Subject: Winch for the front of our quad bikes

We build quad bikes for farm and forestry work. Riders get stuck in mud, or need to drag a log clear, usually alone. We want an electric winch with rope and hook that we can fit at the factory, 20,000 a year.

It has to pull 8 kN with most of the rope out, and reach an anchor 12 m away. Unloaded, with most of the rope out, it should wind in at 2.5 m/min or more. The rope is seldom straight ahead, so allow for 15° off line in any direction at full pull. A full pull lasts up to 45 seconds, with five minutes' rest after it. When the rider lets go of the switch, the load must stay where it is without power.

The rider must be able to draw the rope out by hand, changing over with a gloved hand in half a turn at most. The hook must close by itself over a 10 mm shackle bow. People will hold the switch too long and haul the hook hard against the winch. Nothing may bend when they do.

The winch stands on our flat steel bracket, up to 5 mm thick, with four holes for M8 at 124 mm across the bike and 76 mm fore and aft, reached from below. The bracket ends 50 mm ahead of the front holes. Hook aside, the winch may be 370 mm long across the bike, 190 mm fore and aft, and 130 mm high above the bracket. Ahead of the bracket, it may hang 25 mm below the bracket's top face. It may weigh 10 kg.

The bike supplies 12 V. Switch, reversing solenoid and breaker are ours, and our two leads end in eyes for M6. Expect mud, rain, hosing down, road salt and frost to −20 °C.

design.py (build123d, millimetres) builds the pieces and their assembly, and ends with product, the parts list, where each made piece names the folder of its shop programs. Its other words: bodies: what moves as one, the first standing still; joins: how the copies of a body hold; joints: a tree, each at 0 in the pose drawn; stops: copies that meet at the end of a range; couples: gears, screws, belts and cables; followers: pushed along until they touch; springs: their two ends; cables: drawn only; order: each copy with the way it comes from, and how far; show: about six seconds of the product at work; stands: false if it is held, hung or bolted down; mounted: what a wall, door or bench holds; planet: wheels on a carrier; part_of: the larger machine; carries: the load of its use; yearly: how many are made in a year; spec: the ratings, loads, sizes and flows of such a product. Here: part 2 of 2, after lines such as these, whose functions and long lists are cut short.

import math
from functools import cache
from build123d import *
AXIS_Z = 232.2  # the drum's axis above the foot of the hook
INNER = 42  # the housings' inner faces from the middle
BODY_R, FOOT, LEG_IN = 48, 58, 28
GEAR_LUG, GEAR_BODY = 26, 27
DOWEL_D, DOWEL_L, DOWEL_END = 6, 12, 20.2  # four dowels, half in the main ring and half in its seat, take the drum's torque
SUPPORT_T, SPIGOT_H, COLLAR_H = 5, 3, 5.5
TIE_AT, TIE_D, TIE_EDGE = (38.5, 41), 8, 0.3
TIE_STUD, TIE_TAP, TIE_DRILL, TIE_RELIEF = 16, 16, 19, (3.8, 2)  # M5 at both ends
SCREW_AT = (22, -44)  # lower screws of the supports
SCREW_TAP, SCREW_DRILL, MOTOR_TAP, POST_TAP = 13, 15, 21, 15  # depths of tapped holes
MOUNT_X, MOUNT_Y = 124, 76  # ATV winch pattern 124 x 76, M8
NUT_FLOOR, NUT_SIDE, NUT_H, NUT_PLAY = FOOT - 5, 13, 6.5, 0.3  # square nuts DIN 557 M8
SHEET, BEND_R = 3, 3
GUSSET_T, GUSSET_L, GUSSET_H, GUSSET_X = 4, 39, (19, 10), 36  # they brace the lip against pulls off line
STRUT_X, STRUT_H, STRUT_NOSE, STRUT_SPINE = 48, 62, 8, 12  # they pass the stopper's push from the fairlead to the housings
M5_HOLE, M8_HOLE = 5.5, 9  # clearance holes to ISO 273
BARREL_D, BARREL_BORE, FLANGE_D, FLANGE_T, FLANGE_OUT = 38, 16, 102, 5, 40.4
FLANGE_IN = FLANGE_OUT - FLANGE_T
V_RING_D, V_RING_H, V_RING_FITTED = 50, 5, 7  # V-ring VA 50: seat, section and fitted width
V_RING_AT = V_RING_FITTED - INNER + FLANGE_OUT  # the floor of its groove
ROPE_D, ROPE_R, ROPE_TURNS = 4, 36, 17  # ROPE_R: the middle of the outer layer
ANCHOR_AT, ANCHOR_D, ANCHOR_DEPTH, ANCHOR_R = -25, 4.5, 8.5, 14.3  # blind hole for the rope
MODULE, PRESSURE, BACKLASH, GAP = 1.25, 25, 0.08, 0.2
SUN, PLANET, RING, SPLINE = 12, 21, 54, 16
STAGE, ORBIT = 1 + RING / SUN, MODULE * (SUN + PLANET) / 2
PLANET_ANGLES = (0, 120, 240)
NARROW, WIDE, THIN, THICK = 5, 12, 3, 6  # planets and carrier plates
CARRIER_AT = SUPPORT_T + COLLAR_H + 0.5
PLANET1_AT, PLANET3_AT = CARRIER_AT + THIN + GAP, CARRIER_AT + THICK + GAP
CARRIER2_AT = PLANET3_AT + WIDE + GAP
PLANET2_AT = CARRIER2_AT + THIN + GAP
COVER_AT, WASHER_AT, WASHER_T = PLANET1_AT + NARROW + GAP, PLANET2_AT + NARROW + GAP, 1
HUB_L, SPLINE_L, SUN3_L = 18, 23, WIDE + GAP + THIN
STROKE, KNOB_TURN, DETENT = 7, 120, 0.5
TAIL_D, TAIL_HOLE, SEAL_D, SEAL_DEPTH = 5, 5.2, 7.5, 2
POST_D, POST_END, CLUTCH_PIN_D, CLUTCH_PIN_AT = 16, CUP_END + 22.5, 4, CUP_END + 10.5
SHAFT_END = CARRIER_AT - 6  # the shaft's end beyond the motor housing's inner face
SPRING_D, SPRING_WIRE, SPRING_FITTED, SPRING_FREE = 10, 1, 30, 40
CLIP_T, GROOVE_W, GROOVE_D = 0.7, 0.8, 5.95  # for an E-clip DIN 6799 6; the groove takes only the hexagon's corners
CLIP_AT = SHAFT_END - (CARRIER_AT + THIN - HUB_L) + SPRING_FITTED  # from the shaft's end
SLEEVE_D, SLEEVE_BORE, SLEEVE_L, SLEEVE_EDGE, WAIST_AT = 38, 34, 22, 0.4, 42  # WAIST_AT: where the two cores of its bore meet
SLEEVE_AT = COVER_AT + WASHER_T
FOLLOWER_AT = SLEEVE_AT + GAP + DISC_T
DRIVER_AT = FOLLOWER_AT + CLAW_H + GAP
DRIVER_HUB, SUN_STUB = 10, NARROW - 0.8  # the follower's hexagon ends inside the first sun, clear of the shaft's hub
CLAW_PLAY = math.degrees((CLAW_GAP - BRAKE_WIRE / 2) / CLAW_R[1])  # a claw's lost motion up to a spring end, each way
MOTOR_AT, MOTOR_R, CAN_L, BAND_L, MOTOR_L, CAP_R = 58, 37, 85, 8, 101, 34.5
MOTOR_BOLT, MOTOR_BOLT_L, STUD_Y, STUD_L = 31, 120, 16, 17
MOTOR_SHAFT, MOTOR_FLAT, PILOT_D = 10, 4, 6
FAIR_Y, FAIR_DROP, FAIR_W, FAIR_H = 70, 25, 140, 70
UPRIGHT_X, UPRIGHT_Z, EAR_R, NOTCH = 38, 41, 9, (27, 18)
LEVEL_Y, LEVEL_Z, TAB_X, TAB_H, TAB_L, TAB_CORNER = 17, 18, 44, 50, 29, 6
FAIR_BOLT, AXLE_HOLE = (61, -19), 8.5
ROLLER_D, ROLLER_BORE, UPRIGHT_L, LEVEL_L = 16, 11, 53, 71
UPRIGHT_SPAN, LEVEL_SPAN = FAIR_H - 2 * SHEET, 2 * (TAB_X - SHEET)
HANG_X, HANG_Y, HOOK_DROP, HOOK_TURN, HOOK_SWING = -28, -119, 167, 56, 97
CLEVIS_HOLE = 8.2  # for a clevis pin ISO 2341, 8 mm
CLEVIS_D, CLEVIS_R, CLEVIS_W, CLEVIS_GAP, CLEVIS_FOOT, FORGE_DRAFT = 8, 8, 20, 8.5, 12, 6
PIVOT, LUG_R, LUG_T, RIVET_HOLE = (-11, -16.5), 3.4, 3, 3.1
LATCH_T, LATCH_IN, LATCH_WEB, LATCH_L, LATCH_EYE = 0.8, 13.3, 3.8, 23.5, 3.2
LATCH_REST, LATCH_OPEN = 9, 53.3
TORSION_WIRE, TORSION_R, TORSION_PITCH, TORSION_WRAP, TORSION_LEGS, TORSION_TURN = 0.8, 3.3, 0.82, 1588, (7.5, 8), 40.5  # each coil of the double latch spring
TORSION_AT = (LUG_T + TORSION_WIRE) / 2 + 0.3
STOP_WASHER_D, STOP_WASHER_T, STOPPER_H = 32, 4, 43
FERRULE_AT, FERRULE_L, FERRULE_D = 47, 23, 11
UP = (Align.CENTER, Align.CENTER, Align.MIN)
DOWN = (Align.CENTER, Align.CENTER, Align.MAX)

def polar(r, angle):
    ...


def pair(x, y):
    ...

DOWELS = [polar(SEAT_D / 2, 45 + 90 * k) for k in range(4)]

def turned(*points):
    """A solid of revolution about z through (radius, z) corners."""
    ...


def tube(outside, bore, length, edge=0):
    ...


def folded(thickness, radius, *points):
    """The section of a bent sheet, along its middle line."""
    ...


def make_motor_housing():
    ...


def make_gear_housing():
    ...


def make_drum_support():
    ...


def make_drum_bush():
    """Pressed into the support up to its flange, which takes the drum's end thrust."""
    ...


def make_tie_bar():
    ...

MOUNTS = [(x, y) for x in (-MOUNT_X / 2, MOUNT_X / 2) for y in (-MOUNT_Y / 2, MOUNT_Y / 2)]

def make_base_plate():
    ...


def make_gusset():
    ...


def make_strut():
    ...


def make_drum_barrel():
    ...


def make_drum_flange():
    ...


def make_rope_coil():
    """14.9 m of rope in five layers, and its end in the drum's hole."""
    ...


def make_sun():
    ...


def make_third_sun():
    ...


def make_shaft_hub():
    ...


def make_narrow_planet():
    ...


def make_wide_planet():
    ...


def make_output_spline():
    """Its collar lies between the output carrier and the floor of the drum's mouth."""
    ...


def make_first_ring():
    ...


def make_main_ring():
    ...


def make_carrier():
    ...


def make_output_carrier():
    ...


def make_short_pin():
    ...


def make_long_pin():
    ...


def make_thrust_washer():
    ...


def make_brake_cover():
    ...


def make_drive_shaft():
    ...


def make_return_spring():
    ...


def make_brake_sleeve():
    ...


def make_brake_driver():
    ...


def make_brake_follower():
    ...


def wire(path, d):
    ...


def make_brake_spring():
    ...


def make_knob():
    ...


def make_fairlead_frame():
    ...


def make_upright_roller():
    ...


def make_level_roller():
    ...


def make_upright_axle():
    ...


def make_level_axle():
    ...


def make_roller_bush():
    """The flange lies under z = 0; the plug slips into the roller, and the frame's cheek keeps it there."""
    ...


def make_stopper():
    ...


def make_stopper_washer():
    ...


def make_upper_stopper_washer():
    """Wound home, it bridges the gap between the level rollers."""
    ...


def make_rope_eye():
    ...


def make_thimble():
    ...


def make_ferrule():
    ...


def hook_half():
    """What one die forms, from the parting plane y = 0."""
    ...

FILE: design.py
def make_hook():
    with BuildPart() as hook:
        add(hook_half())
        mirror(about=Plane.XZ)
        Cylinder(CLEVIS_HOLE / 2, 2 * CLEVIS_W, rotation=(0, 90, 0), mode=Mode.SUBTRACT)
        with Locations((PIVOT[0], 0, PIVOT[1])):
            Cylinder(RIVET_HOLE / 2, 2 * LUG_T, rotation=(90, 0, 0), mode=Mode.SUBTRACT)
    return hook.part

def latch_cheek():
    """A cheek, seen along the rivet."""
    web = -LATCH_WEB - LATCH_T
    with BuildSketch() as cheek:
        with BuildLine():
            ThreePointArc((0, LATCH_EYE), (LATCH_EYE, 0), polar(LATCH_EYE, -15))
            Polyline(polar(LATCH_EYE, -15), (web + 3, -LATCH_L), (web, -LATCH_L), (web, LATCH_EYE), (0, LATCH_EYE))
        make_face()
        Circle(RIVET_HOLE / 2, mode=Mode.SUBTRACT)
    return cheek.sketch


def make_latch():
    x, y = -LATCH_WEB - LATCH_T / 2, (LATCH_IN + LATCH_T) / 2
    with BuildPart() as latch:
        with BuildSketch():
            add(folded(LATCH_T, LATCH_T, (LATCH_EYE + 1, y), (x, y), (x, -y), (LATCH_EYE + 1, -y)))
        extrude(amount=LATCH_L, both=True)
        with BuildSketch(Plane.XZ):
            add(latch_cheek())
        extrude(amount=LATCH_IN, both=True, mode=Mode.INTERSECT)
    return latch.part


def torsion_path():
    """One side: the coil, its leg on the hook and its leg on the latch."""
    with BuildLine():
        coil = Helix(TORSION_PITCH, TORSION_PITCH * TORSION_WRAP / 360, TORSION_R, center=(0, 0, TORSION_AT)).edge()
    legs = [Edge.make_line(coil @ at, coil @ at + Vector(polar(leg, angle))) for at, angle, leg in zip((0, 1), (-90, TORSION_WRAP + 90), TORSION_LEGS)]
    return [coil, *legs]


def make_latch_spring():
    """A coil on each side of the lug, joined by a loop."""
    side = torsion_path()
    other = [edge.mirror(Plane.XY) for edge in side]
    return wire([*side, Edge.make_tangent_arc(side[1] @ 1, side[1] % 1, other[1] @ 1), *other], TORSION_WIRE)


# Bought parts

def make_motor():
    """z from the mounting face to the end cap."""
    step = CAN_L + BAND_L
    with BuildPart() as motor:
        add(turned((0, -8), (SLEEVE_D / 2 - 0.03, -8), (SLEEVE_D / 2 - 0.03, 0), (MOTOR_R, 0), (MOTOR_R, CAN_L - 0.5), (MOTOR_R - 0.5, CAN_L), (MOTOR_R, CAN_L + 0.5),
                   (MOTOR_R, step - 1), (MOTOR_R - 1, step), (CAP_R + 0.3, step), (CAP_R, MOTOR_L), (0, MOTOR_L)))
        fillet(motor.edges().sort_by(Axis.Z)[-1], 1.5)
        with Locations((0, MOTOR_BOLT, step), (0, -MOTOR_BOLT, step)):
            Cylinder(5.8, MOTOR_L - step + 0.5, align=UP)
            Hole(M5_HOLE / 2)
        with Locations((0, 0, MOTOR_L)), Locations(*pair(STUD_Y, 0)):
            Cone(7.5, 6.5, 1.5, align=UP)
            Cylinder(3, 16, mode=Mode.SUBTRACT)
        Cylinder(MOTOR_SHAFT / 2 + 0.03, 60, mode=Mode.SUBTRACT)
    return motor.part


def make_motor_shaft():
    shoulder, end, tip = DRIVER_AT + DRIVER_HUB + 0.1 - MOTOR_AT, DRIVER_AT - MOTOR_AT, FOLLOWER_AT + GAP - MOTOR_AT
    with BuildPart() as shaft:
        add(turned((0, tip), (PILOT_D / 2, tip), (PILOT_D / 2, end), (MOTOR_SHAFT / 2, end), (MOTOR_SHAFT / 2, 29.9), (0, 29.9)))
        with Locations((MOTOR_FLAT, 0, shoulder)):
            Box(MOTOR_SHAFT, MOTOR_SHAFT, MOTOR_AT, align=(Align.MIN, Align.CENTER, Align.MAX), mode=Mode.SUBTRACT)
    return shaft.part


def make_stud():
    return turned((0, -8), (3, -8), (3, STUD_L - 0.6), (2.4, STUD_L), (0, STUD_L))


def hexagon(flats, height):
    with BuildPart() as head:
        with BuildSketch():
            RegularPolygon(flats / 2, 6, major_radius=False)
        extrude(amount=height)
        r, edge = flats / 2, 0.06 * flats
        add(turned((0, 0), (r - 0.01, 0), (1.16 * r, edge), (1.16 * r, height - edge), (r - 0.01, height), (0, height)), mode=Mode.INTERSECT)
    return head.part


def shank(d, length):
    return turned((0, 0), (d / 2, 0), (d / 2, 0.6 - length), (d / 2 - 0.6, -length), (0, -length))


def make_bolt(d, length, flats, head):
    with BuildPart() as bolt:
        add([hexagon(flats, head), shank(d, length)])
    return bolt.part


def make_nut(d, flats, height, collar=0):
    with BuildPart() as nut:
        add(hexagon(flats, height))
        if collar:
            add(turned((0, height), (6.1, height), (6.1, height + collar - 0.9), (5.2, height + collar), (0, height + collar)))
        Hole(d / 2)
    return nut.part


def make_square_nut(side):
    with BuildPart() as nut:
        Box(side, side, NUT_H, align=UP)
        Hole(4)
    return nut.part


def socket_screw(d, length, key, top, *head):
    """A screw with a hexagon socket in its top; head: the corners of its outline."""
    with BuildPart() as screw:
        add(shank(d, length))
        if head:
            add(turned(*head))
        with BuildSketch(Plane.XY.offset(top)):
            RegularPolygon(key / 2, 6, major_radius=False)
        extrude(amount=-0.45 * d, mode=Mode.SUBTRACT)
    return screw.part


def make_countersunk(d, length, key):
    return socket_screw(d, length, key, 0, (0, 0), (1.12 * d, 0), (0, -1.12 * d))


def make_button_screw(d, length, key):
    r, k = 0.875 * d, 0.55 * d
    with BuildPart() as screw:
        with BuildSketch(Plane.XZ):
            with BuildLine():
                Polyline((0.35 * d, k), (0, k), (0, 0), (r, 0), (r, 0.15 * k))
                RadiusArc((0.35 * d, k), (r, 0.15 * k), d)
            make_face()
        revolve(axis=Axis.Z)
        add(shank(d, length))
        with BuildSketch(Plane.XY.offset(k)):
            RegularPolygon(key / 2, 6, major_radius=False)
        extrude(amount=-0.35 * d, mode=Mode.SUBTRACT)
    return screw.part


def make_o_ring(bore, cord):
    with BuildPart() as ring:
        Torus((bore + cord) / 2, cord / 2)
    return ring.part


def make_v_ring():
    """Stretched a tenth onto its seat; z from its back toward the drum's flange, on which the thin lip bears lightly."""
    seat, rim = V_RING_D / 2, V_RING_D / 2 + V_RING_H
    return turned((seat, 0), (rim - 1.5, 0), (rim, 3.3), (seat + 1, 3.3), (seat + 1, 4.3), (rim, V_RING_FITTED - 0.4), (rim - 0.3, V_RING_FITTED + 0.1), (seat, 4.7))


def make_dowel(d, length):
    r, edge = d / 2, d / 10
    return turned((0, 0), (r - edge, 0), (r, edge), (r, length - edge), (r - edge, length), (0, length))


def make_e_clip():
    with BuildPart() as clip:
        add(tube(12, 6, CLIP_T))
        Box(12, 5.26, 2 * CLIP_T, align=(Align.MIN, Align.CENTER, Align.CENTER), mode=Mode.SUBTRACT)
    return clip.part


def make_rivet(d, grip):
    with BuildPart() as rivet:
        with BuildSketch(Plane.XZ):
            with BuildLine():
                Polyline((0.875 * d, 0), (d / 2, 0), (d / 2, -grip), (0.875 * d, -grip))
                RadiusArc((0.875 * d, -grip), (0, -grip - 0.6 * d), 0.94 * d)
                Line((0, -grip - 0.6 * d), (0, 0.6 * d))
                RadiusArc((0, 0.6 * d), (0.875 * d, 0), 0.94 * d)
            make_face()
        revolve(axis=Axis.Z)
    return rivet.part


def make_clevis_pin():
    with BuildPart() as pin:
        add(turned((0, 3), (6, 3), (7, 2), (7, 0), (CLEVIS_D / 2, 0), (CLEVIS_D / 2, -23), (3.2, -25), (0, -25)))
        with Locations(Location((0, 0, -21.5), (90, 0, 0))):
            Hole(1)
    return pin.part


def make_split_pin():
    """Along -z from the foot of its eye, the legs bent back round the clevis pin."""
    with BuildLine(Plane.XZ) as legs:
        CenterArc((0, -CLEVIS_D / 2), CLEVIS_D / 2 + 0.45, 205, 130)
    with BuildPart() as pin:
        add(wire(legs.edges(), 0.9))
        Cylinder(0.875, CLEVIS_D + 0.6, align=DOWN)
        with Locations((0, 0, 1.55)):
            Torus(1.3, 0.45, rotation=(90, 0, 0))
    return pin.part


# Places

def motor_end(at=0, x=0, y=0, flip=False):
    return Plane((INNER, 0, AXIS_Z), (0, 1, 0), (1, 0, 0)).location * Location((x, y, at), (180 * flip, 0, 0))


def gear_end(at=0, x=0, y=0, flip=False):
    return Plane((-INNER, 0, AXIS_Z), (0, -1, 0), (-1, 0, 0)).location * Location((x, y, at), (180 * flip, 0, 0))


def orbit(end, at):
    return [end(at) * Rot(Z=angle) * Pos(ORBIT, 0) for angle in PLANET_ANGLES]


ENDS = (motor_end, gear_end)
BASE = Pos(0, 0, AXIS_Z - FOOT - SHEET)
DRUM = gear_end(-INNER)
FAIRLEAD = Location((0, -FAIR_Y, AXIS_Z - FAIR_DROP), (90, 0, 0))
UPRIGHTS = [FAIRLEAD * Location((x, 0, z), (-90, 0, 0)) for x, z in pair(UPRIGHT_X, UPRIGHT_Z)]
LEVELS = [FAIRLEAD * Location((0, y, LEVEL_Z), (0, -90, 0)) for y in (LEVEL_Y, -LEVEL_Y)]
GUSSETS, STRUTS = ([BASE * Plane((side * x - GUSSET_T / 2, SHEET - FAIR_Y, SHEET), (0, 1, 0), (1, 0, 0)).location for side in (1, -1)] for x in (GUSSET_X, STRUT_X))
AXLES = [(at, FAIR_H / 2, UPRIGHT_L) for at in UPRIGHTS] + [(at, TAB_X, LEVEL_L) for at in LEVELS]  # place, half width of the frame, roller's length
STUDS = [motor_end(MOTOR_AT + MOTOR_L, x) for x in (-STUD_Y, STUD_Y)]
HOOK = Location((HANG_X, HANG_Y, AXIS_Z - HOOK_DROP), (0, 0, HOOK_TURN))
HINGE = HOOK * Pos(PIVOT[0], 0, PIVOT[1])
TORSION = HINGE * Rot(90, 0, TORSION_TURN)
FLIP = Rot(180, 0, 0)

if __name__ == "__main__":
    support, bush, tie_bar, sun, plate = make_drum_support(), make_drum_bush(), make_tie_bar(), make_sun(), make_carrier()

    narrow, wide, short_pin, long_pin = make_narrow_planet(), make_wide_planet(), make_short_pin(), make_long_pin()
    upright, level, roller_bush = make_upright_roller(), make_level_roller(), make_roller_bush()
    washer8, washer6, washer5, insulator = tube(16, 8.4, 1.6), tube(12, 6.4, 1.6), tube(10, 5.3, 1), tube(13, 6, 3, 0.4)
    lock_nut, stud_nut, square_nut, stud, seal = make_nut(8, 13, 6.8, 2.4), make_nut(6, 10, 3), make_square_nut(NUT_SIDE), make_stud(), make_v_ring()
    upright_bolt, level_bolt, motor_bolt = make_bolt(8, 85, 13, 5.3), make_bolt(8, 100, 13, 5.3), make_bolt(5, MOTOR_BOLT_L, 8, 3.5)

    base_screw, support_screw, fairlead_screw = make_button_screw(8, 20, 5), make_countersunk(5, 16, 3), make_button_screw(8, 16, 5)
    tie_screw, flange, gusset, upright_axle, level_axle = make_button_screw(5, 40, 3), make_drum_flange(), make_gusset(), make_upright_axle(), make_level_axle()
    strut, weld_nut, dowel = make_strut(), make_square_nut(14), make_dowel(DOWEL_D, DOWEL_L)
    assembly = Compound(children=[
        motor_end() * make_motor_housing(),  # Motor housing-1
        gear_end() * make_gear_housing(),  # Gear housing-1
        BASE * make_base_plate(),  # Base plate-1
        *[at * gusset for at in GUSSETS],  # Gusset
        *[at * strut for at in STRUTS],  # Strut
        *[BASE * Pos(at) * FLIP * base_screw for at in MOUNTS],  # Base screw
        *[Pos(*at, AXIS_Z - NUT_FLOOR) * square_nut for at in MOUNTS],  # Square nut
        *[end() * support for end in ENDS],  # Drum support
        *[end() * bush for end in ENDS],  # Drum bush
        *[end(V_RING_AT, flip=True) * seal for end in ENDS],  # Drum seal
        *[end(0, *at, True) * support_screw for end in ENDS for at in pair(*SCREW_AT)],  # Support screw
        *[motor_end(-2 * INNER, *at) * tie_bar for at in pair(*TIE_AT)],  # Tie bar
        *[gear_end(GEAR_LUG, *at) * tie_screw for at in pair(*TIE_AT)],  # Tie screw
        DRUM * make_drum_barrel(),  # Drum barrel-1
        *[end(FLANGE_IN - INNER) * flange for end in ENDS],  # Drum flange
        DRUM * make_rope_coil(),  # Wire rope-1
        DRUM * Location((ROPE_D / 2 + 6, ANCHOR_R, ANCHOR_AT), (0, 90, 0)) * socket_screw(5, 6, 2.5, 0),  # Rope screw-1
        motor_end(MOTOR_AT) * make_motor(),  # Motor-1
        motor_end(MOTOR_AT) * make_motor_shaft(),  # Motor shaft-1
        *[motor_end(MOTOR_AT + MOTOR_L + 0.5, 0, y) * washer5 for y in (MOTOR_BOLT, -MOTOR_BOLT)],  # Motor washer
        *[motor_end(MOTOR_AT + MOTOR_L + 1.5, 0, y) * motor_bolt for y in (MOTOR_BOLT, -MOTOR_BOLT)],  # Motor bolt
        *[at * stud for at in STUDS],  # Terminal stud
        STUDS[0] * Pos(Z=1.5) * insulator,  # Plus insulator-1
        STUDS[1] * Pos(Z=1.5) * insulator,  # Minus insulator-1
        *[at * Pos(Z=z) * washer6 for z in (4.5, 9.1) for at in STUDS],  # Terminal washer
        *[at * Pos(Z=z) * stud_nut for z in (6.1, 10.7) for at in STUDS],  # Terminal nut
        motor_end(SLEEVE_AT) * make_brake_sleeve(),  # Brake sleeve-1
        motor_end(DRIVER_AT, flip=True) * make_brake_driver(),  # Brake driver-1
        motor_end(FOLLOWER_AT + 1.25) * Rot(Z=180) * make_brake_spring(),  # Brake spring-1
        motor_end(FOLLOWER_AT) * make_brake_follower(),  # Brake follower-1
        motor_end(COVER_AT) * make_brake_cover(),  # Brake cover-1
        motor_end(COVER_AT, flip=True) * make_first_ring(),  # First ring gear-1
        gear_end(WASHER_AT, flip=True) * make_main_ring(),  # Main ring gear-1
        *[gear_end(DOWEL_END, *at, True) * dowel for at in DOWELS],  # Ring dowel
        gear_end(WASHER_AT) * make_thrust_washer(),  # Thrust washer-1
        *[at * sun for at in (motor_end(PLANET1_AT), gear_end(PLANET2_AT))],  # Sun gear
        gear_end(PLANET3_AT) * make_third_sun(),  # Third sun gear-1
        *[at * plate for at in (motor_end(CARRIER_AT), gear_end(CARRIER2_AT))],  # Carrier
        gear_end(CARRIER_AT) * make_output_carrier(),  # Output carrier-1
        *[at * short_pin for at in orbit(motor_end, CARRIER_AT) + orbit(gear_end, CARRIER2_AT)],  # Short planet pin
        *[at * long_pin for at in orbit(gear_end, CARRIER_AT)],  # Long planet pin
        *[at * narrow for at in orbit(motor_end, PLANET1_AT) + orbit(gear_end, PLANET2_AT)],  # Narrow planet gear
        *[at * wide for at in orbit(gear_end, PLANET3_AT)],  # Wide planet gear
        gear_end(CARRIER_AT + THICK, flip=True) * make_output_spline(),  # Output spline-1
        motor_end(CARRIER_AT + THIN - HUB_L) * make_shaft_hub(),  # Shaft hub-1
        motor_end(SHAFT_END, flip=True) * make_drive_shaft(),  # Drive shaft-1
        motor_end(SHAFT_END - CLIP_AT) * make_return_spring(),  # Return spring-1
        motor_end(SHAFT_END - CLIP_AT, flip=True) * make_e_clip(),  # Shaft clip-1
        gear_end(WASHER_AT + WASHER_T + SEAL_DEPTH / 2) * make_o_ring(TAIL_D, 1.5),  # Shaft seal-1
        gear_end(CLUTCH_PIN_AT, 0, -15) * Rot(-90, 0, 0) * make_dowel(CLUTCH_PIN_D, 30),  # Clutch pin-1
        gear_end(POST_END - GAP, flip=True) * Rot(Z=90) * make_knob(),  # Clutch knob-1
        gear_end(POST_END) * tube(20, 6.4, 1.5),  # Knob washer-1
        gear_end(POST_END + 1.5) * make_button_screw(6, 10, 4),  # Knob screw-1
        FAIRLEAD * make_fairlead_frame(),  # Fairlead frame-1
        *[FAIRLEAD * Pos(*at, SHEET) * fairlead_screw for at in pair(*FAIR_BOLT)],  # Fairlead screw
        *[at * Pos(Z=-UPRIGHT_L / 2) * upright for at in UPRIGHTS],  # Upright roller
        *[at * Pos(Z=-LEVEL_L / 2) * level for at in LEVELS],  # Level roller
        *[at * way * Pos(Z=-length / 2) * roller_bush for at, _, length in AXLES for way in (Rot(), FLIP)],  # Roller bush
        *[at * Pos(Z=-UPRIGHT_SPAN / 2) * upright_axle for at in UPRIGHTS],  # Upright axle
        *[at * Pos(Z=-LEVEL_SPAN / 2) * level_axle for at in LEVELS],  # Level axle
        *[at * Pos(Z=FAIR_H / 2) * washer8 for at in UPRIGHTS],  # Head washer
        *[at * Pos(Z=FAIR_H / 2 + 1.6) * upright_bolt for at in UPRIGHTS],  # Upright axle bolt
        *[at * Pos(Z=TAB_X) * level_bolt for at in LEVELS],  # Level axle bolt
        *[at * FLIP * Pos(Z=half) * washer8 for at, half, _ in AXLES],  # Nut washer
        *[at * FLIP * Pos(Z=half + 1.6) * lock_nut for at, half, _ in AXLES],  # Lock nut
        *[FAIRLEAD * Pos(*at, -SHEET) * FLIP * weld_nut for at in pair(*FAIR_BOLT)],  # Fairlead nut
        HOOK * make_rope_eye(),  # Rope eye-1
        HOOK * make_thimble(),  # Thimble-1
        HOOK * Pos(Z=FERRULE_AT) * make_ferrule(),  # Ferrule-1
        HOOK * Pos(Z=CLEVIS_R + STOP_WASHER_T) * make_stopper(),  # Stopper-1
        HOOK * Pos(Z=CLEVIS_R) * make_stopper_washer(),  # Stopper washer-1
        HOOK * Pos(Z=CLEVIS_R + STOP_WASHER_T + STOPPER_H) * make_upper_stopper_washer(),  # Upper stopper washer-1
        HOOK * make_hook(),  # Hook-1
        HOOK * Location((CLEVIS_W / 2, 0, 0), (0, 90, 0)) * make_clevis_pin(),  # Clevis pin-1
        HOOK * Location((CLEVIS_W / 2 - 21.5, -CLEVIS_D / 2, 0), (90, 0, 90)) * make_split_pin(),  # Split pin-1
        HINGE * Rot(Y=-LATCH_REST) * make_latch(),  # Latch-1
        HINGE * Location((0, LATCH_IN / 2 + LATCH_T + 0.05, 0), (-90, 0, 0)) * make_rivet(3, 15),  # Latch rivet-1
        TORSION * make_latch_spring(),  # Latch spring-1
    ])


def made(name, material, finish, **more):
    return name, {"folder": name.lower().replace(" ", "_"), "material": material, "finish": finish, **more}


def bought(name, sold_as, **more):
    return name, {"bought": sold_as, **more}


def copies(name, *numbers):
    return [f"{name}-{n}" for n in numbers]


def thread(male, d, pitch, start, end, x=0, y=0):
    return {"male": male, "d": d, "pitch": pitch, "from": [x, y, start], "to": [x, y, end]}


def hinge(name, on, moves, place, axis=(1, 0, 0), **more):
    return {"name": name, "type": "hinge", "on": on, "moves": moves, "at": place.position, "axis": axis, **more}


def put(names, way=None, travel=60, **more):
    return {"put": [names] if isinstance(names, str) else names, **({"from": way, "travel": travel} if way else {}), **more}


def group(name, *steps):
    return {"group": name, "steps": list(steps)}


GEAR_STEEL, S355, CASTING, BLACK, ZINC = "case-hardening steel 16MnCr5", "structural steel S355", "aluminium A380", "black paint", "zinc steel"
MOTOR = "permanent-magnet winch motor 12 V 750 W, 3900 rpm, 74 mm can, two M6 studs"
ROPE = "galvanised wire rope 7 x 19, 4 mm x 14.9 m"
RIGHT, LEFT, FRONT, BACK, ABOVE, BELOW = (1, 0, 0), (-1, 0, 0), (0, -1, 0), (0, 1, 0), (0, 0, 1), (0, 0, -1)
ALONG_PIN, ALONG_RIVET = (*polar(1, HOOK_TURN), 0), (*polar(1, HOOK_TURN + 90), 0)
PLANETS = copies("Narrow planet gear", *range(1, 7)) + copies("Wide planet gear", 1, 2, 3)
PINS = copies("Short planet pin", *range(1, 7)) + copies("Long planet pin", 1, 2, 3)
PLANET_PLACES = orbit(motor_end, PLANET1_AT) + orbit(gear_end, PLANET2_AT) + orbit(gear_end, PLANET3_AT)
CARRIERS, SUNS, SHAFTS = ["Carrier-1", "Carrier-2", "Output carrier-1"], ["Sun gear-1", "Sun gear-2", "Third sun gear-1"], ["motor", "first stage", "second stage", "drum"]
ROLLERS = copies("Upright roller", 1, 2) + copies("Level roller", 1, 2)
STOP_WASHERS = ["Stopper washer-1", "Upper stopper washer-1"]
AXLE_TUBES, AXLE_BOLTS = (copies(f"Upright {name}", 1, 2) + copies(f"Level {name}", 1, 2) for name in ("axle", "axle bolt"))
PULL, FIRST_LAYER = 8900, (BARREL_D + ROPE_D) / 2  # rated line pull in N, and the radius at which it holds
SIDE_PULL = round(2 * PULL * math.sin(math.radians(15 / 2)))  # on a roller, with the rated pull 15 degrees off line
STOW_PUSH = round(PULL * FIRST_LAYER / ROPE_R)  # of the stopper on the level rollers: the rated torque on a full drum
ROPE_OUT = (HANG_X, HANG_Y, AXIS_Z - FAIR_DROP - FAIR_H / 2)


def stage_group(k):
    way = RIGHT if k == 0 else LEFT
    return group(f"stage {k + 1}", put(CARRIERS[k]), put(PINS[3 * k:3 * k + 3], way), put(PLANETS[3 * k:3 * k + 3], way),
                 put(["Shaft hub-1", "Third sun gear-1", "Output spline-1"][k], RIGHT if k else LEFT))


def roller_steps(k):
    head, nut = (ABOVE, BELOW) if k < 2 else (LEFT, RIGHT)
    return [put(f"@roller {k + 1}", FRONT, 80), *[put(f"Head washer-{k + 1}", head)] * (k < 2), put(AXLE_BOLTS[k], head, 130), put(f"Nut washer-{k + 1}", nut), put(f"Lock nut-{k + 1}", nut)]


product = {
    "name": "12 V ATV winch with roller fairlead",
    "yearly": 20000,
    "pieces": dict([
        made("Motor housing", CASTING, BLACK, threads=[thread(False, 5, 0.8, SUPPORT_T, SUPPORT_T + SCREW_TAP, *at) for at in pair(*TIE_AT)]),
        made("Gear housing", CASTING, BLACK),
        made("Drum support", CASTING, BLACK),
        *[made(name, S355, ZINC) for name in ("Drum barrel", "Drum flange", "Upright axle")],
        made("Drum bush", "phosphor bronze", "bronze"),
        made("Tie bar", "free-cutting steel 11SMnPb30", ZINC, threads=[thread(True, 5, 0.8, 2 * INNER + 2, 2 * INNER + TIE_STUD)]),
        *[made(name, S355, BLACK) for name in ("Base plate", "Gusset")],
        *[made(name, GEAR_STEEL, "steel") for name in ("Sun gear", "Third sun gear", "Shaft hub", "Narrow planet gear", "Wide planet gear", "Output spline", "Short planet pin", "Long planet pin", "Brake sleeve")],
        *[made(name, "alloy steel 42CrMo4", "steel") for name in ("First ring gear", "Main ring gear", "Carrier", "Output carrier", "Drive shaft")],
        *[made(name, "spring steel", "steel") for name in ("Thrust washer", "Brake cover", "Return spring")],
        made("Brake spring", "spring steel", "steel", flexible=True),
        made("Brake driver", GEAR_STEEL, "steel"),
        made("Brake follower", GEAR_STEEL, "steel"),
        made("Clutch knob", "PA6-GF30", "black plastic"),
        made("Fairlead frame", S355, BLACK),
        made("Upright roller", S355, "chrome"),
        made("Level roller", S355, "chrome"),
        made("Roller bush", "PA6-GF30", "black plastic"),
        made("Stopper", "rubber EPDM", "black rubber"),
        *[made(name, "alloy steel 42CrMo4", ZINC) for name in ("Level axle", "Stopper washer", "Upper stopper washer")],
        made("Hook", "alloy steel 42CrMo4", ZINC),
        made("Latch", "steel DC01", ZINC),
        made("Latch spring", "stainless spring steel 301", "stainless steel", flexible=True),
        made("Strut", S355, BLACK),
        bought("Motor", MOTOR, material="steel", finish=BLACK, grams=2000),
        bought("Motor shaft", MOTOR, material="steel", finish="steel", grams=40),
        bought("Terminal stud", MOTOR, material="brass", finish=ZINC, grams=7, threads=[thread(True, 6, 1, 4, STUD_L)]),
        bought("Plus insulator", MOTOR, material="PA6", finish="red plastic", grams=1),
        bought("Minus insulator", MOTOR, material="PA6", finish="light grey plastic", grams=1),
        bought("Wire rope", ROPE, material="spring steel wire", finish=ZINC, grams=950),
        bought("Rope eye", "eye of the " + ROPE, material="spring steel wire", finish=ZINC, grams=10),  # coil, free run and eye are one rope
        bought("Thimble", "thimble for 4 mm wire rope, light pattern, zinc-plated steel", material="mild steel", finish=ZINC, grams=3),
        bought("Drum seal", f"V-ring VA {V_RING_D}, NBR", material="rubber NBR", finish="black rubber", grams=3),
        bought("Ferrule", f"aluminium sleeve for 4 mm wire rope, swaged to {FERRULE_D} x {FERRULE_L}", material="aluminium", finish="aluminium", grams=4),
        bought("Clevis pin", "clevis pin ISO2341 B 8 x 25, hardened, zinc-plated", material="alloy steel 42CrMo4", finish=ZINC, grams=13),
        bought("Split pin", "opened split pin ISO1234 2 x 16, in 8 mm pin, zinc-plated steel", material="mild steel", finish=ZINC, grams=0.25, flexible=True),
        bought("Square nut", "square nut DIN 557 M8", material="steel", finish=ZINC, grams=6, threads=[thread(False, 8, 1.25, 0, NUT_H)]),
        *[bought(f"{name} axle bolt", f"hexagon bolt DIN 931 M8 x {length}, class 8.8", material="steel", finish=ZINC, grams=0.4 * length + 6, threads=[thread(True, 8, 1.25, 22 - length, -length)])
          for name, length in (("Upright", 85), ("Level", 100))],
        bought("Knob washer", "mudguard washer M6, 20 x 1.5, zinc steel", material="mild steel", finish=ZINC, grams=3),
        bought("Fairlead screw", "ISO7380 M8x16", finish="blackened steel"),
        bought("Fairlead nut", "square weld nut DIN 928 M8", material="mild steel", finish=BLACK, grams=7, threads=[thread(False, 8, 1.25, 0, NUT_H)]),
        bought("Motor bolt", f"motor through bolt M5 x {MOTOR_BOLT_L}, hexagon head", material="steel", finish=ZINC, grams=20, threads=[thread(True, 5, 0.8, 25 - MOTOR_BOLT_L, -MOTOR_BOLT_L)]),
        bought("Clutch pin", "hardened dowel pin 4 m6 x 30, ISO 8734 C1", material="stainless steel 420", finish="stainless steel", grams=3),
        *[bought(*row, finish=ZINC) for row in (("Base screw", "ISO7380 M8x20"), ("Support screw", "ISO10642 M5x16"), ("Tie screw", "ISO7380 M5x40"), ("Rope screw", "ISO4026 M5x6"),
                                                ("Knob screw", "ISO7380 M6x10"))],
        *[bought(*row) for row in (("Motor washer", "ISO7089 M5"), ("Terminal washer", "ISO7089 M6"), ("Terminal nut", "ISO4035 M6"), ("Head washer", "ISO7089 M8"), ("Nut washer", "ISO7089 M8"),
                                   ("Lock nut", "ISO7040 M8"), ("Shaft clip", "DIN6799 6"), ("Latch rivet", "RIVET 3x15"), ("Ring dowel", f"ISO2338 {DOWEL_D}x{DOWEL_L}"),
                                   ("Shaft seal", f"ORING {TAIL_D}x1.5"))],
    ]),
    "bodies": {
        "frame": ["Motor housing-1"],
        "motor": ["Motor shaft-1", "Brake driver-1"],
        "brake": ["Brake follower-1", "Brake spring-1", "Sun gear-1"],
        "first stage": ["Carrier-1", *PINS[:3], "Shaft hub-1", "Sun gear-2"],  # in free spool Sun gear-2 leaves the hexagon and turns with the drum's gears
        "shaft": ["Drive shaft-1", "Shaft clip-1"],
        "second stage": ["Carrier-2", *PINS[3:6], "Third sun gear-1"],
        "drum": ["Drum barrel-1", *copies("Drum flange", 1, 2), "Wire rope-1", "Rope screw-1", "Output carrier-1", *PINS[6:], "Output spline-1"],
        **{f"planet {k + 1}": [name] for k, name in enumerate(PLANETS)},
        "knob": ["Clutch knob-1"],
        "clutch pin": ["Clutch pin-1"],
        **{f"roller {k + 1}": [name, *copies("Roller bush", 2 * k + 1, 2 * k + 2)] for k, name in enumerate(ROLLERS)},
        # The stopper with its washers can be pulled off the ferrule and slid up the rope
        "rope end": ["Rope eye-1", "Thimble-1", "Ferrule-1", "Stopper-1", *STOP_WASHERS, "Clevis pin-1", "Split pin-1"],
        "hook": ["Hook-1", "Latch rivet-1", "Latch spring-1"],
        "latch": ["Latch-1"],
    },
    # Gears, brake and bushes are greased, supports and motor are bedded in sealant, and screws without a lock nut take thread locker; none is listed
    "joins": [
        # The seats of sleeve and first ring are knurled, but drawn plain
        ["Brake sleeve-1", "Motor housing-1", "press"], ["First ring gear-1", "Motor housing-1", "press"], ["Main ring gear-1", "Gear housing-1", "press"],
        # MIG welds, and projection welds at the nuts, made before the coats; the beads aren't drawn
        *[[f"{name}-{k}", to, "weld"] for name, to in (("Drum flange", "Drum barrel-1"), ("Gusset", "Base plate-1"), ("Strut", "Base plate-1"), ("Fairlead nut", "Base plate-1")) for k in (1, 2)],
        *[[pin, CARRIERS[k // 3], "press"] for k, pin in enumerate(PINS)],
        ["Wire rope-1", "Drum barrel-1", "linked"], ["Ferrule-1", "Rope eye-1", "crimp"], ["Rope eye-1", "Thimble-1", "linked"], ["Thimble-1", "Clevis pin-1", "linked"],
        ["Stopper-1", "Ferrule-1", "press"], *[[name, "Stopper-1", "glue"] for name in STOP_WASHERS],
        *[[f"Drum {name}-{k}", f"Drum support-{k}", "press"] for name in ("seal", "bush") for k in (1, 2)],
    ],

    "joints": [
        hinge("motor", "frame", "brake", motor_end(FOLLOWER_AT), holds_by=["Brake spring-1", "Brake sleeve-1"]),
        hinge("lost motion", "brake", "motor", motor_end(MOTOR_AT), range=[-CLAW_PLAY, CLAW_PLAY]),
        *[hinge(name, "frame", name, place) for name, place in zip(SHAFTS[1:], (motor_end(CARRIER_AT), gear_end(CARRIER2_AT), DRUM))],
        *[hinge(f"planet {k + 1}", SHAFTS[1 + k // 3], f"planet {k + 1}", place) for k, place in enumerate(PLANET_PLACES)],
        hinge("knob", "frame", "knob", gear_end(CLUTCH_PIN_AT), LEFT, range=[0, KNOB_TURN], holds_by=["Clutch pin-1", "Clutch knob-1"]),
        {"name": "clutch pin", "type": "slide", "on": "frame", "moves": "clutch pin", "at": gear_end(CLUTCH_PIN_AT).position, "axis": RIGHT, "range": [0, STROKE + DETENT]},
        {"name": "shaft", "type": "slide", "on": "first stage", "moves": "shaft", "at": DRUM.position, "axis": RIGHT, "range": [0, STROKE + DETENT]},
        *[hinge(f"roller {k + 1}", "frame", f"roller {k + 1}", at, ABOVE if k < 2 else RIGHT) for k, (at, _, _) in enumerate(AXLES)],
        {"name": "rope", "type": "cord", "on": "frame", "moves": "rope end", "at": ROPE_OUT, "range": [-20, 14000]},
        hinge("hook", "rope end", "hook", HOOK, ALONG_PIN, range=[-HOOK_SWING, HOOK_SWING], holds_by="load"),
        hinge("latch", "hook", "latch", HINGE, [-v for v in ALONG_RIVET], range=[0, LATCH_OPEN]),
    ],
    "stops": [{"joint": "knob", "at": at, "between": ["Clutch knob-1", "Clutch pin-1"]} for at in (0, KNOB_TURN)]
             + [{"joint": "lost motion", "at": at, "between": ["Brake driver-1", "Brake spring-1"]} for at in (-CLAW_PLAY, CLAW_PLAY)]
             + [{"joint": "latch", "at": at, "between": ["Latch-1", "Hook-1"]} for at in (0, LATCH_OPEN)],
    "couples": [
        *[{"follows": SHAFTS[k + 1], "drive": SHAFTS[k], "ratio": 1 / STAGE, "between": [PLANETS[3 * k], SUNS[k]], "planet": True} for k in range(3)],
        *[{"follows": f"planet {k + 1}", "drive": SHAFTS[k // 3], "ratio": -SUN / PLANET * (1 - 1 / STAGE), "between": [name, SUNS[k // 3]], "planet": True} for k, name in enumerate(PLANETS)],
        {"follows": "rope", "drive": "drum", "ratio": -math.radians(ROPE_R), "drum": "Wire rope-1"},  # the outer layer's ratio; it falls to the first layer's as rope runs out
    ],
    "followers": [{"joint": "clutch pin", "between": ["Clutch pin-1", "Clutch knob-1"], "toward": -1},
                  {"joint": "shaft", "between": ["Drive shaft-1", "Clutch pin-1"], "toward": -1}],
    "springs": [{"copy": "Return spring-1", "from": ["shaft", motor_end(SHAFT_END - CLIP_AT).position], "to": ["first stage", motor_end(SHAFT_END - CLIP_AT + SPRING_FITTED).position]},
                {"copy": "Latch spring-1", "from": ["hook", (TORSION * Pos(TORSION_R, -TORSION_LEGS[0] - TORSION_AT)).position],
                 "to": ["latch", (TORSION * Pos(torsion_path()[2] @ 1)).position]}],
    "cables": [{"d": ROPE_D, "finish": ZINC, "through": [["frame", (HANG_X + 14, 0, AXIS_Z - ROPE_R), FRONT], ["frame", (HANG_X + 12, -FAIR_Y - LEVEL_Z, AXIS_Z - 31), FRONT],
                                                       ["frame", ROPE_OUT, (-0.1, -0.2, -1)], ["rope end", (HOOK * Pos(0, -ROPE_D / 2, FERRULE_AT + FERRULE_L - 2)).position, BELOW]]}],
    "order": [
        group("drum", put("Drum barrel-1"), put("Drum flange-1", RIGHT), put("Drum flange-2", LEFT)),
        group("base", put("Base plate-1"), put(copies("Fairlead nut", 1, 2), BACK), put(copies("Strut", 1, 2), ABOVE), put(copies("Gusset", 1, 2), ABOVE)),
        *[stage_group(k) for k in range(3)],
        *[group(f"support {k}", put(f"Drum support-{k}"), put(f"Drum seal-{k}", way), put(f"Drum bush-{k}", way)) for k, way in ((1, LEFT), (2, RIGHT))],
        *[group(f"roller {k + 1}", put(name), put(f"Roller bush-{2 * k + 1}", BELOW if k < 2 else RIGHT), put(f"Roller bush-{2 * k + 2}", ABOVE if k < 2 else LEFT),
                put(AXLE_TUBES[k], ABOVE if k < 2 else LEFT, 100)) for k, name in enumerate(ROLLERS)],
        group("shaft", put("Drive shaft-1"), put("Shaft clip-1", FRONT), put("Return spring-1", RIGHT, 80)),
        group("gear end", put("Gear housing-1"), put("Shaft seal-1", RIGHT), put("Thrust washer-1", RIGHT),
              # With the axis upright, the dowels stand greased in their grooves; the ring slips in on its pilot, is turned by hand until it drops over them, and is then pressed home
              put(copies("Ring dowel", 1, 2, 3, 4), RIGHT), put("Main ring gear-1", RIGHT),
              put("Sun gear-2", RIGHT), put("@stage 2", RIGHT), put("@stage 3", RIGHT), put(copies("Square nut", 1, 2), RIGHT), put("@support 2", RIGHT), put(copies("Support screw", 3, 4), RIGHT)),
        group("hook", put("Hook-1"), put("Latch spring-1", path=[[0, 0, -10], [20 * v for v in ALONG_RIVET]]),
              put("Latch-1", turn={"at": HINGE.position, "axis": [-v for v in ALONG_RIVET], "angle": 30}, path=[[-9 * v for v in ALONG_PIN], [20 * v for v in ALONG_RIVET]]),
              put("Latch rivet-1", ALONG_RIVET)),  # its second head is closed after fitting, short of the cheeks
        group("stopper", put("Stopper-1"), put("Stopper washer-1", BELOW), put("Upper stopper washer-1", ABOVE)),
        group("rope end", put("Thimble-1"), put("Rope eye-1", in_place="wound"), put("Ferrule-1", ABOVE), put("@hook", BELOW), put("Clevis pin-1", ALONG_PIN),
              put("Split pin-1", [-v for v in ALONG_RIVET]), put("@stopper", ABOVE, 80)),
        put("Motor housing-1"), put("Brake sleeve-1", LEFT),
        put(["Motor-1", "Motor shaft-1", *copies("Terminal stud", 1, 2), "Plus insulator-1", "Minus insulator-1"], RIGHT, 80),
        put(copies("Motor washer", 1, 2), RIGHT), put(copies("Motor bolt", 1, 2), RIGHT, 140),
        *[put(copies(name, *numbers), RIGHT) for numbers in ((1, 2), (3, 4)) for name in ("Terminal washer", "Terminal nut")],
        *[put(name, LEFT, 70) for name in ("Brake driver-1", "Brake spring-1", "Brake follower-1", "Brake cover-1", "First ring gear-1", "Sun gear-1", "@stage 1")],
        put(copies("Square nut", 3, 4), LEFT), put("@support 1", LEFT), put(copies("Support screw", 1, 2), LEFT), put(copies("Tie bar", 1, 2), LEFT), put("@shaft", LEFT),
        put("@drum", LEFT, 160), put("@gear end", LEFT, 80), put(copies("Tie screw", 1, 2), LEFT),
        put("Clutch pin-1", ABOVE), put("Clutch knob-1", LEFT), put("Knob washer-1", LEFT), put("Knob screw-1", LEFT),
        put("@base", BELOW), put(copies("Base screw", 1, 2, 3, 4), BELOW),
        put("Fairlead frame-1", FRONT), put(copies("Fairlead screw", 1, 2), FRONT), *[step for k in (2, 3, 0, 1) for step in roller_steps(k)],
        # The rope's bare end goes in through the rollers, the screw is tightened on it, and the motor winds it on
        put("@rope end", BELOW), put("Rope screw-1", FRONT), put("Wire rope-1", in_place="wound"),
    ],
    "show": [{"move": {"knob": KNOB_TURN}, "seconds": 0.7}, {"move": {"knob": 0}, "seconds": 0.7},
             {"move": {"motor": -10000, "roller 4": 250}, "seconds": 2, "steady": True}, {"move": {"latch": LATCH_OPEN}, "seconds": 0.5}, {"move": {"latch": 0}, "seconds": 0.3},
             {"move": {"motor": 0, "roller 4": 0}, "seconds": 2, "steady": True}],
    "carries": [{"on": ["Hook-1"], "newtons": PULL}],  # the rating holds forward along the rope, on the first layer; the winch is no hoist
    "spec": {"volts": 12, "watts": 750, "grams": 8600, "mates": [["Base plate-1", f"holes {MOUNT_X} x {MOUNT_Y}"], ["Terminal stud-1", "M6"]],
             "work": [{"drive": "knob", "by": "hand", "out": "shaft", "travel": STROKE}],
             "loads": [{"on": "Drum barrel-1", "newtons": PULL, "way": FRONT}, {"joint": "drum", "newton_metres": PULL * FIRST_LAYER / 1000},
                       {"on": "Upright roller-1", "newtons": SIDE_PULL, "way": RIGHT}, {"on": "Level roller-2", "newtons": SIDE_PULL, "way": BELOW},
                       {"on": "Level roller-1", "newtons": SIDE_PULL, "way": ABOVE}, *[{"on": name, "newtons": STOW_PUSH / 2, "way": BACK} for name in ROLLERS[2:]]]},
    "part_of": "quad bike",
    "stands": False,
    "mounted": ["Base plate-1"],  # on the vehicle, the base screws also pass through its bracket, up to 5 mm thick
}
